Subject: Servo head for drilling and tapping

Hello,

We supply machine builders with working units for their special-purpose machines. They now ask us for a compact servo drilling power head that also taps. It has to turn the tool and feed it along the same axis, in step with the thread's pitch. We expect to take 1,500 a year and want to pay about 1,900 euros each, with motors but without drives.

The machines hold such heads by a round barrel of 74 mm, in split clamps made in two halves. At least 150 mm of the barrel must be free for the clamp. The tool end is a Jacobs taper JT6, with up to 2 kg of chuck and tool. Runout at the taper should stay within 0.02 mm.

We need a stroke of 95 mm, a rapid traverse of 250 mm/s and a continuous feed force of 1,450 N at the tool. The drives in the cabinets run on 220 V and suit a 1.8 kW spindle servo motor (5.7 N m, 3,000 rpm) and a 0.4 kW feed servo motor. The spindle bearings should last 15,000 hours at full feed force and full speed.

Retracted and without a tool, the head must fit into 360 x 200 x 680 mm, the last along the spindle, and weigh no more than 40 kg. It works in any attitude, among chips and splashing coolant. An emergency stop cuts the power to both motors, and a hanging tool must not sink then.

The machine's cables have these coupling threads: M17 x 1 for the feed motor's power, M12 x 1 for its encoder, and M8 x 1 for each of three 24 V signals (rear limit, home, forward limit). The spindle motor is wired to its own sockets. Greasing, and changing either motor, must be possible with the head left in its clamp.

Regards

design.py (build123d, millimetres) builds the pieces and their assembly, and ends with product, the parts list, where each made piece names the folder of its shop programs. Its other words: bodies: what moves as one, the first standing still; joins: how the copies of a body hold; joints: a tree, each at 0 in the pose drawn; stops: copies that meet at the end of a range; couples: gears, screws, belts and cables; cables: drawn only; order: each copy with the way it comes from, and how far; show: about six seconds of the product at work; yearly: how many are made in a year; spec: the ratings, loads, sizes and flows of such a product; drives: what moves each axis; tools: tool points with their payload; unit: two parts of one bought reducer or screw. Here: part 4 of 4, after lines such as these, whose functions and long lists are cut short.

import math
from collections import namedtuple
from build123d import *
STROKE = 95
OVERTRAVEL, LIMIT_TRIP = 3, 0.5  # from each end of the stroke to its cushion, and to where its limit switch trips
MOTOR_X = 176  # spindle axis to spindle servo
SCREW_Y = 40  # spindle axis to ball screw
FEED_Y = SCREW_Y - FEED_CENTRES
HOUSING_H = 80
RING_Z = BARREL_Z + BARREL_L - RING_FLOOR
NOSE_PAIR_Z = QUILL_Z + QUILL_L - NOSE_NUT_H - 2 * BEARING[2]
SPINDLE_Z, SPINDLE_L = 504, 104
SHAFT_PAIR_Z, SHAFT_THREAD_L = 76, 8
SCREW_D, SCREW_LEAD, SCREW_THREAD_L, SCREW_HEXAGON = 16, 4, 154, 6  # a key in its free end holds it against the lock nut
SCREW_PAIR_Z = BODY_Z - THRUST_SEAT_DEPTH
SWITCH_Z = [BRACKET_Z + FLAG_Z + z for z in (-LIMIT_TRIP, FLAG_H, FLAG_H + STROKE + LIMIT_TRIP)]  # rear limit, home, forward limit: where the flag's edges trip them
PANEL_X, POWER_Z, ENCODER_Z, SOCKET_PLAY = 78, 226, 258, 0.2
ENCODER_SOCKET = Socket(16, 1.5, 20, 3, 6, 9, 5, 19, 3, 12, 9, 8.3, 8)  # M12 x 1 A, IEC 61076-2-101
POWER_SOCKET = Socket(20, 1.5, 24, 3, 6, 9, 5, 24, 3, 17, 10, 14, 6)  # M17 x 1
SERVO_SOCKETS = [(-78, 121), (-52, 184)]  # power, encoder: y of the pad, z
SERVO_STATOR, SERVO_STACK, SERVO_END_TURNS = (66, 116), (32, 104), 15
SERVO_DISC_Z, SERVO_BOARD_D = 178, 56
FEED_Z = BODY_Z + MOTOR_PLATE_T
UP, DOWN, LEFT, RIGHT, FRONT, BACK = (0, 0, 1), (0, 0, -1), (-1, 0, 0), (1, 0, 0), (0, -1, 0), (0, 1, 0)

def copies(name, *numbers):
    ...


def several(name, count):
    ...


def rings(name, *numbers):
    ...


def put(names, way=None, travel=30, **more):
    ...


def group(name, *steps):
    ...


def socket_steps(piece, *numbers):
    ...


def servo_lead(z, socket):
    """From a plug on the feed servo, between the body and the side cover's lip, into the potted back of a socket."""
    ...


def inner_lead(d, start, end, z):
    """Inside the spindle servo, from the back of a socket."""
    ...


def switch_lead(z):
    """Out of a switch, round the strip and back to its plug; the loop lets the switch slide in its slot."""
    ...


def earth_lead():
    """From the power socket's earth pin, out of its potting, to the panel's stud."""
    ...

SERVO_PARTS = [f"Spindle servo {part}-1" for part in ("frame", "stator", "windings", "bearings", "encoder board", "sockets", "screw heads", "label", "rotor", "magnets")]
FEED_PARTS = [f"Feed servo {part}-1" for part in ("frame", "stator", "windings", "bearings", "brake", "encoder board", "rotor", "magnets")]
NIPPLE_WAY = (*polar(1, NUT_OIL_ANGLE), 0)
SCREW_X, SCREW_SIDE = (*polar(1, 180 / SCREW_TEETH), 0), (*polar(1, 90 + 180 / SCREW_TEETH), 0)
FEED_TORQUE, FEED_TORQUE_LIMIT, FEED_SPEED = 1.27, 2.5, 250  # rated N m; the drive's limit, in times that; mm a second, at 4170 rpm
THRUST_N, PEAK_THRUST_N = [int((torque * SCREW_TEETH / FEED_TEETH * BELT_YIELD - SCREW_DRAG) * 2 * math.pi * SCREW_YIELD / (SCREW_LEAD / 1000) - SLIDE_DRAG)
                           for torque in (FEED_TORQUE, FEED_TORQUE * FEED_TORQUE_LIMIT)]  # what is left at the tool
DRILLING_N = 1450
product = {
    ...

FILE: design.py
    "bodies": {
        "frame": ["Belt housing-1"],
        "quill": ["Quill-1", "Nose nut-1", "Nose seal-1", "Quill circlip-1", *several("Angular bearing outer ring", 2), "Rear bearing outer ring-1", "Nut bracket-1", "Clamp screw-1", "Front cushion-1", "Front cushion stud-1",
                  "Ball bush-1", *several("Bush circlip", 2), "Ball nut-1", *several("Ball nut screw", 6), "Nut nipple-1", "Flag-1", *several("Flag screw", 2)],
        "spindle": ["Spindle-1", *several("Angular bearing inner ring", 2), "Lock nut-1", "Spline sleeve-1", "Cross pin-1", "Rear bearing inner ring-1", "Sleeve circlip-1"],
        "drive shaft": ["Drive shaft-1", *copies("Angular bearing inner ring", 3, 4), "Lock nut-2", "Shaft pulley-1", "Pulley key-1", *several("Shaft pulley screw", 2), "Shaft nipple-1"],
        "spindle rotor": ["Spindle servo rotor-1", "Spindle servo magnets-1", "Motor pulley-1", "Pulley key-2", *several("Motor pulley screw", 2)],
        "ball screw": ["Ball screw-1", *several("Screw bearing inner ring", 2), "Screw tab washer-1", "Screw lock nut-1", "Screw pulley-1", "Screw key-1", *copies("Feed pulley screw", 1, 2)],
        "feed rotor": ["Feed servo rotor-1", "Feed servo magnets-1", "Feed pulley-1", "Feed key-1", *copies("Feed pulley screw", 3, 4)],
    },
    # Both drives reverse at every hole: the spindle's and the drive shaft's lock nuts, nose nut, front ring and all screws that carry no earth go in with medium thread locker.
    "joins": [
        ["Barrel-1", "Body-1", "glue"],  # screwed home with retaining compound: the whole head hangs on this thread
        ["Front cushion-1", "Front cushion stud-1", "glue"],  # bonded to its pin as sold
        ["Front bush-1", "Barrel-1", "glue"], ["Rear bush-1", "Barrel-1", "glue"],  # retaining compound, cured on a stepped mandrel that holds both bores in line; each lies between two shoulders
        ["Spline sleeve-1", "Spindle-1", "glue"],  # retaining compound, cured in the quill, whose bearings hold both in line; the cross pin takes the torque
        ["Guide rod-1", "Neck-1", "glue"],  # retaining compound; the rod is shut in between neck and barrel
        ["Foot seal-1", "Neck-1", "glue"], ["Top seal-1", "Front cover-1", "glue"],  # self-adhesive
        ["Rear cushion-1", "Rear bush-1", "press"], ["Collar nipple-1", "Body-1", "press"],
        ["Nose seal-1", "Nose nut-1", "press"], ["Shaft seal-1", "Bearing retainer-1", "press"], ["Barrel O-ring-1", "Barrel-1", "press"],
        ["Cross pin-1", "Spline sleeve-1", "press"], ["Rear bearing inner ring-1", "Spline sleeve-1", "press"],
        ["Nut bracket-1", "Quill-1", "clamp"], ["Ring nipple-1", "Front ring-1", "press"], ["Earth stud-1", "Socket panel-1", "press"],
        *[[dowel, "Neck-1", "press"] for dowel in several("Dowel", 2)],
        *[[nut, "Side cover-1", "press"] for nut in several("Clinch nut", 4)],
        *[[cap, "Spindle servo sockets-1", "press"] for cap in several("Dust cap", 2)],
        *[[f"{piece} insert-{n}", f"{piece} shell-{n}", "press"] for piece, n in (("Power socket", 1), ("Encoder socket", 1), *[("Switch socket", n) for n in (1, 2, 3)])],
        ["Data plate-1", "Belt housing-1", "glue"], ["Warning plate-1", "Front cover-1", "glue"], ["Arrow band-1", "Front ring-1", "glue"],
    ],
    "joints": [
        {"name": "feed", "type": "slide", "on": "frame", "moves": "quill", "at": [0, 0, RING_Z], "axis": UP, "range": [-OVERTRAVEL, STROKE + OVERTRAVEL]},
        {"name": "spindle", "type": "hinge", "on": "quill", "moves": "spindle", "at": [0, 0, NOSE_PAIR_Z], "axis": UP},
        {"name": "drive shaft", "type": "hinge", "on": "frame", "moves": "drive shaft", "at": [0, 0, SHAFT_PAIR_Z], "axis": UP},
        {"name": "spindle rotor", "type": "hinge", "on": "frame", "moves": "spindle rotor", "at": [MOTOR_X, 0, HOUSING_H], "axis": UP},
        {"name": "ball screw", "type": "hinge", "on": "frame", "moves": "ball screw", "at": [0, SCREW_Y, SCREW_PAIR_Z], "axis": UP},
        {"name": "feed rotor", "type": "hinge", "on": "frame", "moves": "feed rotor", "at": [0, FEED_Y, FEED_Z], "axis": UP},
    ],
    "stops": [
        {"joint": "feed", "at": -OVERTRAVEL, "between": ["Quill-1", "Rear cushion-1"]},
        {"joint": "feed", "at": STROKE + OVERTRAVEL, "between": ["Front cushion-1", "Body-1"]},
    ],
    # The servos drive, through their belts; each chain is listed back from its axis
    "couples": [
        {"follows": "drive shaft", "drive": "spindle", "ratio": 1, "between": ["Drive shaft-1", "Spline sleeve-1"]},
        {"follows": "spindle rotor", "drive": "drive shaft", "between": ["Motor pulley-1", "Shaft pulley-1"], "belt": "Spindle belt-1"},
        {"follows": "ball screw", "drive": "feed", "ratio": -360 / SCREW_LEAD, "between": ["Ball screw-1", "Ball nut-1"], "unit": True},
        {"follows": "feed rotor", "drive": "ball screw", "between": ["Feed pulley-1", "Screw pulley-1"], "belt": "Feed belt-1"},
    ],

    "drives": [
        {"joint": "feed", "by": ["Feed servo frame-1", "Feed servo rotor-1"], "rated": THRUST_N, "peak": PEAK_THRUST_N, "speed": FEED_SPEED, "brake": True},
        {"joint": "spindle", "by": ["Spindle servo frame-1", "Spindle servo rotor-1"], "rated": 5.7, "peak": 17, "speed": 3000 * 6, "brake": False},
    ],
    "tools": [{"on": "Spindle-1", "at": [0, 0, SPINDLE_Z + SPINDLE_L], "payload_kg": 2}],
    # Drives, PLC, 24 V supply and safety relay stand in the machine's cabinet; its emergency stop takes the torque off both drives and drops the brake.
    # So do the breakers, the fuse of the 24 V and the contactor that stays open after a power cut; each drive trips on its motor's overload.
    # 220 V 3-phase, 7.5 A rated, 23 A peak, from the spindle drive: the spindle servo's own 4-pin socket (earth, U, V, W), capped until it is wired, and a lead from there to its windings.
    # 5 V, 0.2 A, from the spindle drive: that servo's 15-pin encoder socket, capped likewise, and a lead from there to the encoder board.
    # 220 V 3-phase, 2.5 A rated, 6.3 A at the torque limit, from the feed drive, and 24 V, 0.3 A, from its brake output: power socket (earth, U, V, W, brake +, brake -), first lead, 6 x 0.75 mm2, to a plug on the servo.
    # 5 V, 0.1 A, from the feed drive: encoder socket, second lead, screened, to the servo's other plug. Both leads are bought made up, so nothing is soldered on the head.
    # 24 V, 30 mA, from the cabinet's supply: three M8 sockets, with a plug and a 3-core lead each, to the rear limit, home and forward limit inputs of the feed drive.
    # The machine's earth wire goes under the screw beside the spindle servo; a green and yellow lead earths the socket panel, and the covers through their screws. No lead moves with the quill.
    "cables": [servo_lead(POWER_Z, POWER_SOCKET), servo_lead(ENCODER_Z, ENCODER_SOCKET), *[switch_lead(z) for z in SWITCH_Z], earth_lead(),
               inner_lead(6, SERVO_SOCKETS[0][0], 5 - SERVO_STATOR[1] / 2, SERVO_STACK[1] + SERVO_END_TURNS - 3), inner_lead(4, SERVO_SOCKETS[1][0], -SERVO_BOARD_D / 2, SERVO_DISC_Z + 4)],
    "order": [
        put("Body"), put("Collar nipple", BACK, 10),
        group("barrel", put("Barrel"), put("Rear bush", DOWN), put("Rear cushion", UP, 195), put("Front bush", UP, 55), put("Barrel O-ring", UP, 20)),
        put("@barrel", UP),
        group("quill",
              put("Quill"),
              group("spindle",
                    put("Spindle"), put(rings("Angular bearing", 2), DOWN, 60), put(rings("Angular bearing", 1), DOWN, 48), put("Lock nut-1", DOWN, 40),
                    put("Spline sleeve", DOWN), put("Cross pin", RIGHT), put(rings("Rear bearing"), DOWN, 55), put("Sleeve circlip", DOWN, 45)),
              put("@spindle", UP, 210),
              group("nose", put("Nose nut"), put("Nose seal", UP, 10)),
              put("@nose", UP, 50)),  # with grease between the seal's lips
        put("@quill", UP, 365),
        group("front ring", put("Front ring"), put("Wiper", UP, 10), put("Ring nipple", BACK, 10), put("Arrow band", in_place="wound")),
        put("@front ring", UP, 100),
        group("bracket",
              put("Nut bracket"), put("Ball bush", UP), put("Bush circlip-1", DOWN, 10), put("Bush circlip-2", UP, 10), put(["Front cushion-1", "Front cushion stud-1"], UP, 10),
              put(["Ball screw-1", "Ball nut-1"], DOWN, 140), put(several("Ball nut screw", 6), DOWN), put("Nut nipple", NIPPLE_WAY, 10),
              put("Bearing cup", DOWN, 60), put(rings("Screw bearing", 2), DOWN, 55), put(rings("Screw bearing", 1), DOWN, 45), put("Screw tab washer", DOWN, 35), put("Screw lock nut", DOWN, 35)),
        put("@bracket", DOWN, 175),
        put("Quill circlip", DOWN, 8), put("Clamp screw", FRONT, 35),
        group("neck", put("Neck"), put(several("Dowel", 2), UP, 45), put("Guide rod", UP, 20)),
        put("@neck", DOWN, 220),
        put(several("Body screw", 4), DOWN, 45),
        put(several("Cup screw", 4), DOWN, 45),  # tightened crosswise to 2 N m, with the ball nut at home: they bear on the neck's ledge through the bearings
        group("feed servo",
              put(FEED_PARTS), put("Feed key", RIGHT, 10), put("Feed pulley", DOWN, 25), put("Feed pulley screw-3", RIGHT, 10), put("Feed pulley screw-4", FRONT, 10),
              put("Motor plate", DOWN, 40), put(several("Feed servo screw", 4), UP, 135)),
        put("@feed servo", path=[[0, 0, 32], [0, -70, 0]]),
        put("Screw key", SCREW_X, 5),
        group("screw pulley", put("Screw pulley"), put("Feed belt", in_place="wound")),  # on the bench: in the neck's pocket the belt can't pass the flange
        put("@screw pulley", DOWN),  # the belt slides on the servo's pulley; the drive shaft passes through it, so shaft, housing and this pulley come off for a new one, while the head stays in its clamp
        put("Feed pulley screw-1", SCREW_X, 10), put("Feed pulley screw-2", SCREW_SIDE, 10),
        put(several("Plate washer", 2), UP, 10), put(several("Plate screw", 2), UP, 20),
        group("housing",
              put("Belt housing"),
              group("drive shaft", put("Drive shaft"), put(rings("Angular bearing", 3), UP, 430), put(rings("Angular bearing", 4), UP, 420), put("Lock nut-2", UP, 410)),
              put("@drive shaft", DOWN, 510),
              group("retainer", put("Bearing retainer"), put("Shaft seal", DOWN, 10)),
              put("@retainer", DOWN, 85), put(several("Retainer screw", 3), DOWN, 90),  # the seal goes on over a tapered fitting sleeve, which covers keyway and shoulder
              put("Pulley key-1", RIGHT, 8), put("Shaft pulley", DOWN, 60), put("Shaft pulley screw-1", RIGHT, 10), put("Shaft pulley screw-2", BACK, 10), put("Shaft nipple", DOWN)),
        put("@housing", DOWN, 410),
        put(several("Housing screw", 4), DOWN, 125),
        put("Flag", RIGHT, 15), put(several("Flag screw", 2), RIGHT, 15),
        group("switches", put("Switch strip"), put(several("Proximity switch", 3), BACK, 20), put(copies("Switch nut", 1, 2, 3), BACK, 20), put(copies("Switch nut", 4, 5, 6), FRONT, 20)),
        put("@switches", RIGHT), put(several("Strip screw", 2), RIGHT, 15),
        group("socket panel",
              put("Socket panel"), put("Earth stud", BACK, 12), put("Stud washer", FRONT, 12), put(["Earth terminal-1", "Earth terminal sleeve-1"], FRONT, 12), put("Stud nut", FRONT, 12),
              *socket_steps("Power socket"), *socket_steps("Encoder socket"), *socket_steps("Switch socket", 1, 2, 3)),
        put("@socket panel", BACK, 40), put(several("Panel screw", 2), RIGHT, 15),
        put(several("Switch plug", 3), FRONT, 10), put(["Feed power plug-1", "Feed encoder plug-1"], RIGHT, 10), put(several("Feed plug screw", 4), RIGHT, 18),
        put("Foot seal", path=[[0, 0, 14], [0, -70, 0]]),
        group("side cover", put("Side cover"), put(copies("Clinch nut", 1, 2), LEFT, 5), put(copies("Clinch nut", 3, 4), FRONT, 5)),
        put("@side cover", FRONT, 125), put(several("Side cover screw", 2), BACK, 15),
        group("front cover", put("Front cover"), put("Top seal", DOWN, 10)),
        put("@front cover", FRONT, 90), put(several("Front cover screw", 2), LEFT, 15), put(several("Lip screw", 2), RIGHT, 15),
        group("spindle servo",
              put(SERVO_PARTS), put(several("Dust cap", 2), FRONT, 20), put("Pulley key-2", RIGHT, 8), put("Motor pulley", DOWN, 40), put("Motor pulley screw-1", RIGHT, 10), put("Motor pulley screw-2", BACK, 10)),
        put("@spindle servo", UP, 65),
        put("Spindle belt", in_place="wound"),  # hooked over the shaft's pulley and slid on the servo's
        put(several("Servo washer", 4), DOWN, 75), put(several("Servo screw", 4), DOWN, 95),
        put("Lid", DOWN, 10), put(several("Lid screw", 6), DOWN, 20),
        put("Earth washer", UP, 10), put("Earth screw", UP, 10),
        put("Warning plate", FRONT, 5), put("Data plate", FRONT, 5),
    ],
    "show": [
        {"move": {"feed": STROKE - 9, "spindle": 720}, "seconds": 1.2},
        {"move": {"feed": STROKE, "spindle": 720 + 6 * 360}, "seconds": 1.9, "steady": True},
        {"move": {"feed": STROKE - 9, "spindle": 720}, "seconds": 1.7, "steady": True},
        {"move": {"feed": 0, "spindle": 0}, "seconds": 1.2},
    ],
    "spec": {
        "grams": 35000,
        "work": [{"drive": "feed", "by": "motor", "out": "feed", "travel": STROKE, "newtons": DRILLING_N, "rated": THRUST_N}],
        "mates": [["Power socket shell-1", "M17x1"], ["Encoder socket shell-1", "M12x1"], *[[shell, "M8x1"] for shell in several("Switch socket shell", 3)]],  # the nuts of the machine's cables
        "volts": 220,
        "watts": 2200,
        "loads": [{"on": "Spindle-1", "newtons": DRILLING_N, "way": DOWN, "at": [0, 0, SPINDLE_Z + SPINDLE_L]}, {"joint": "spindle", "newton_metres": 5.7}],
    },
}
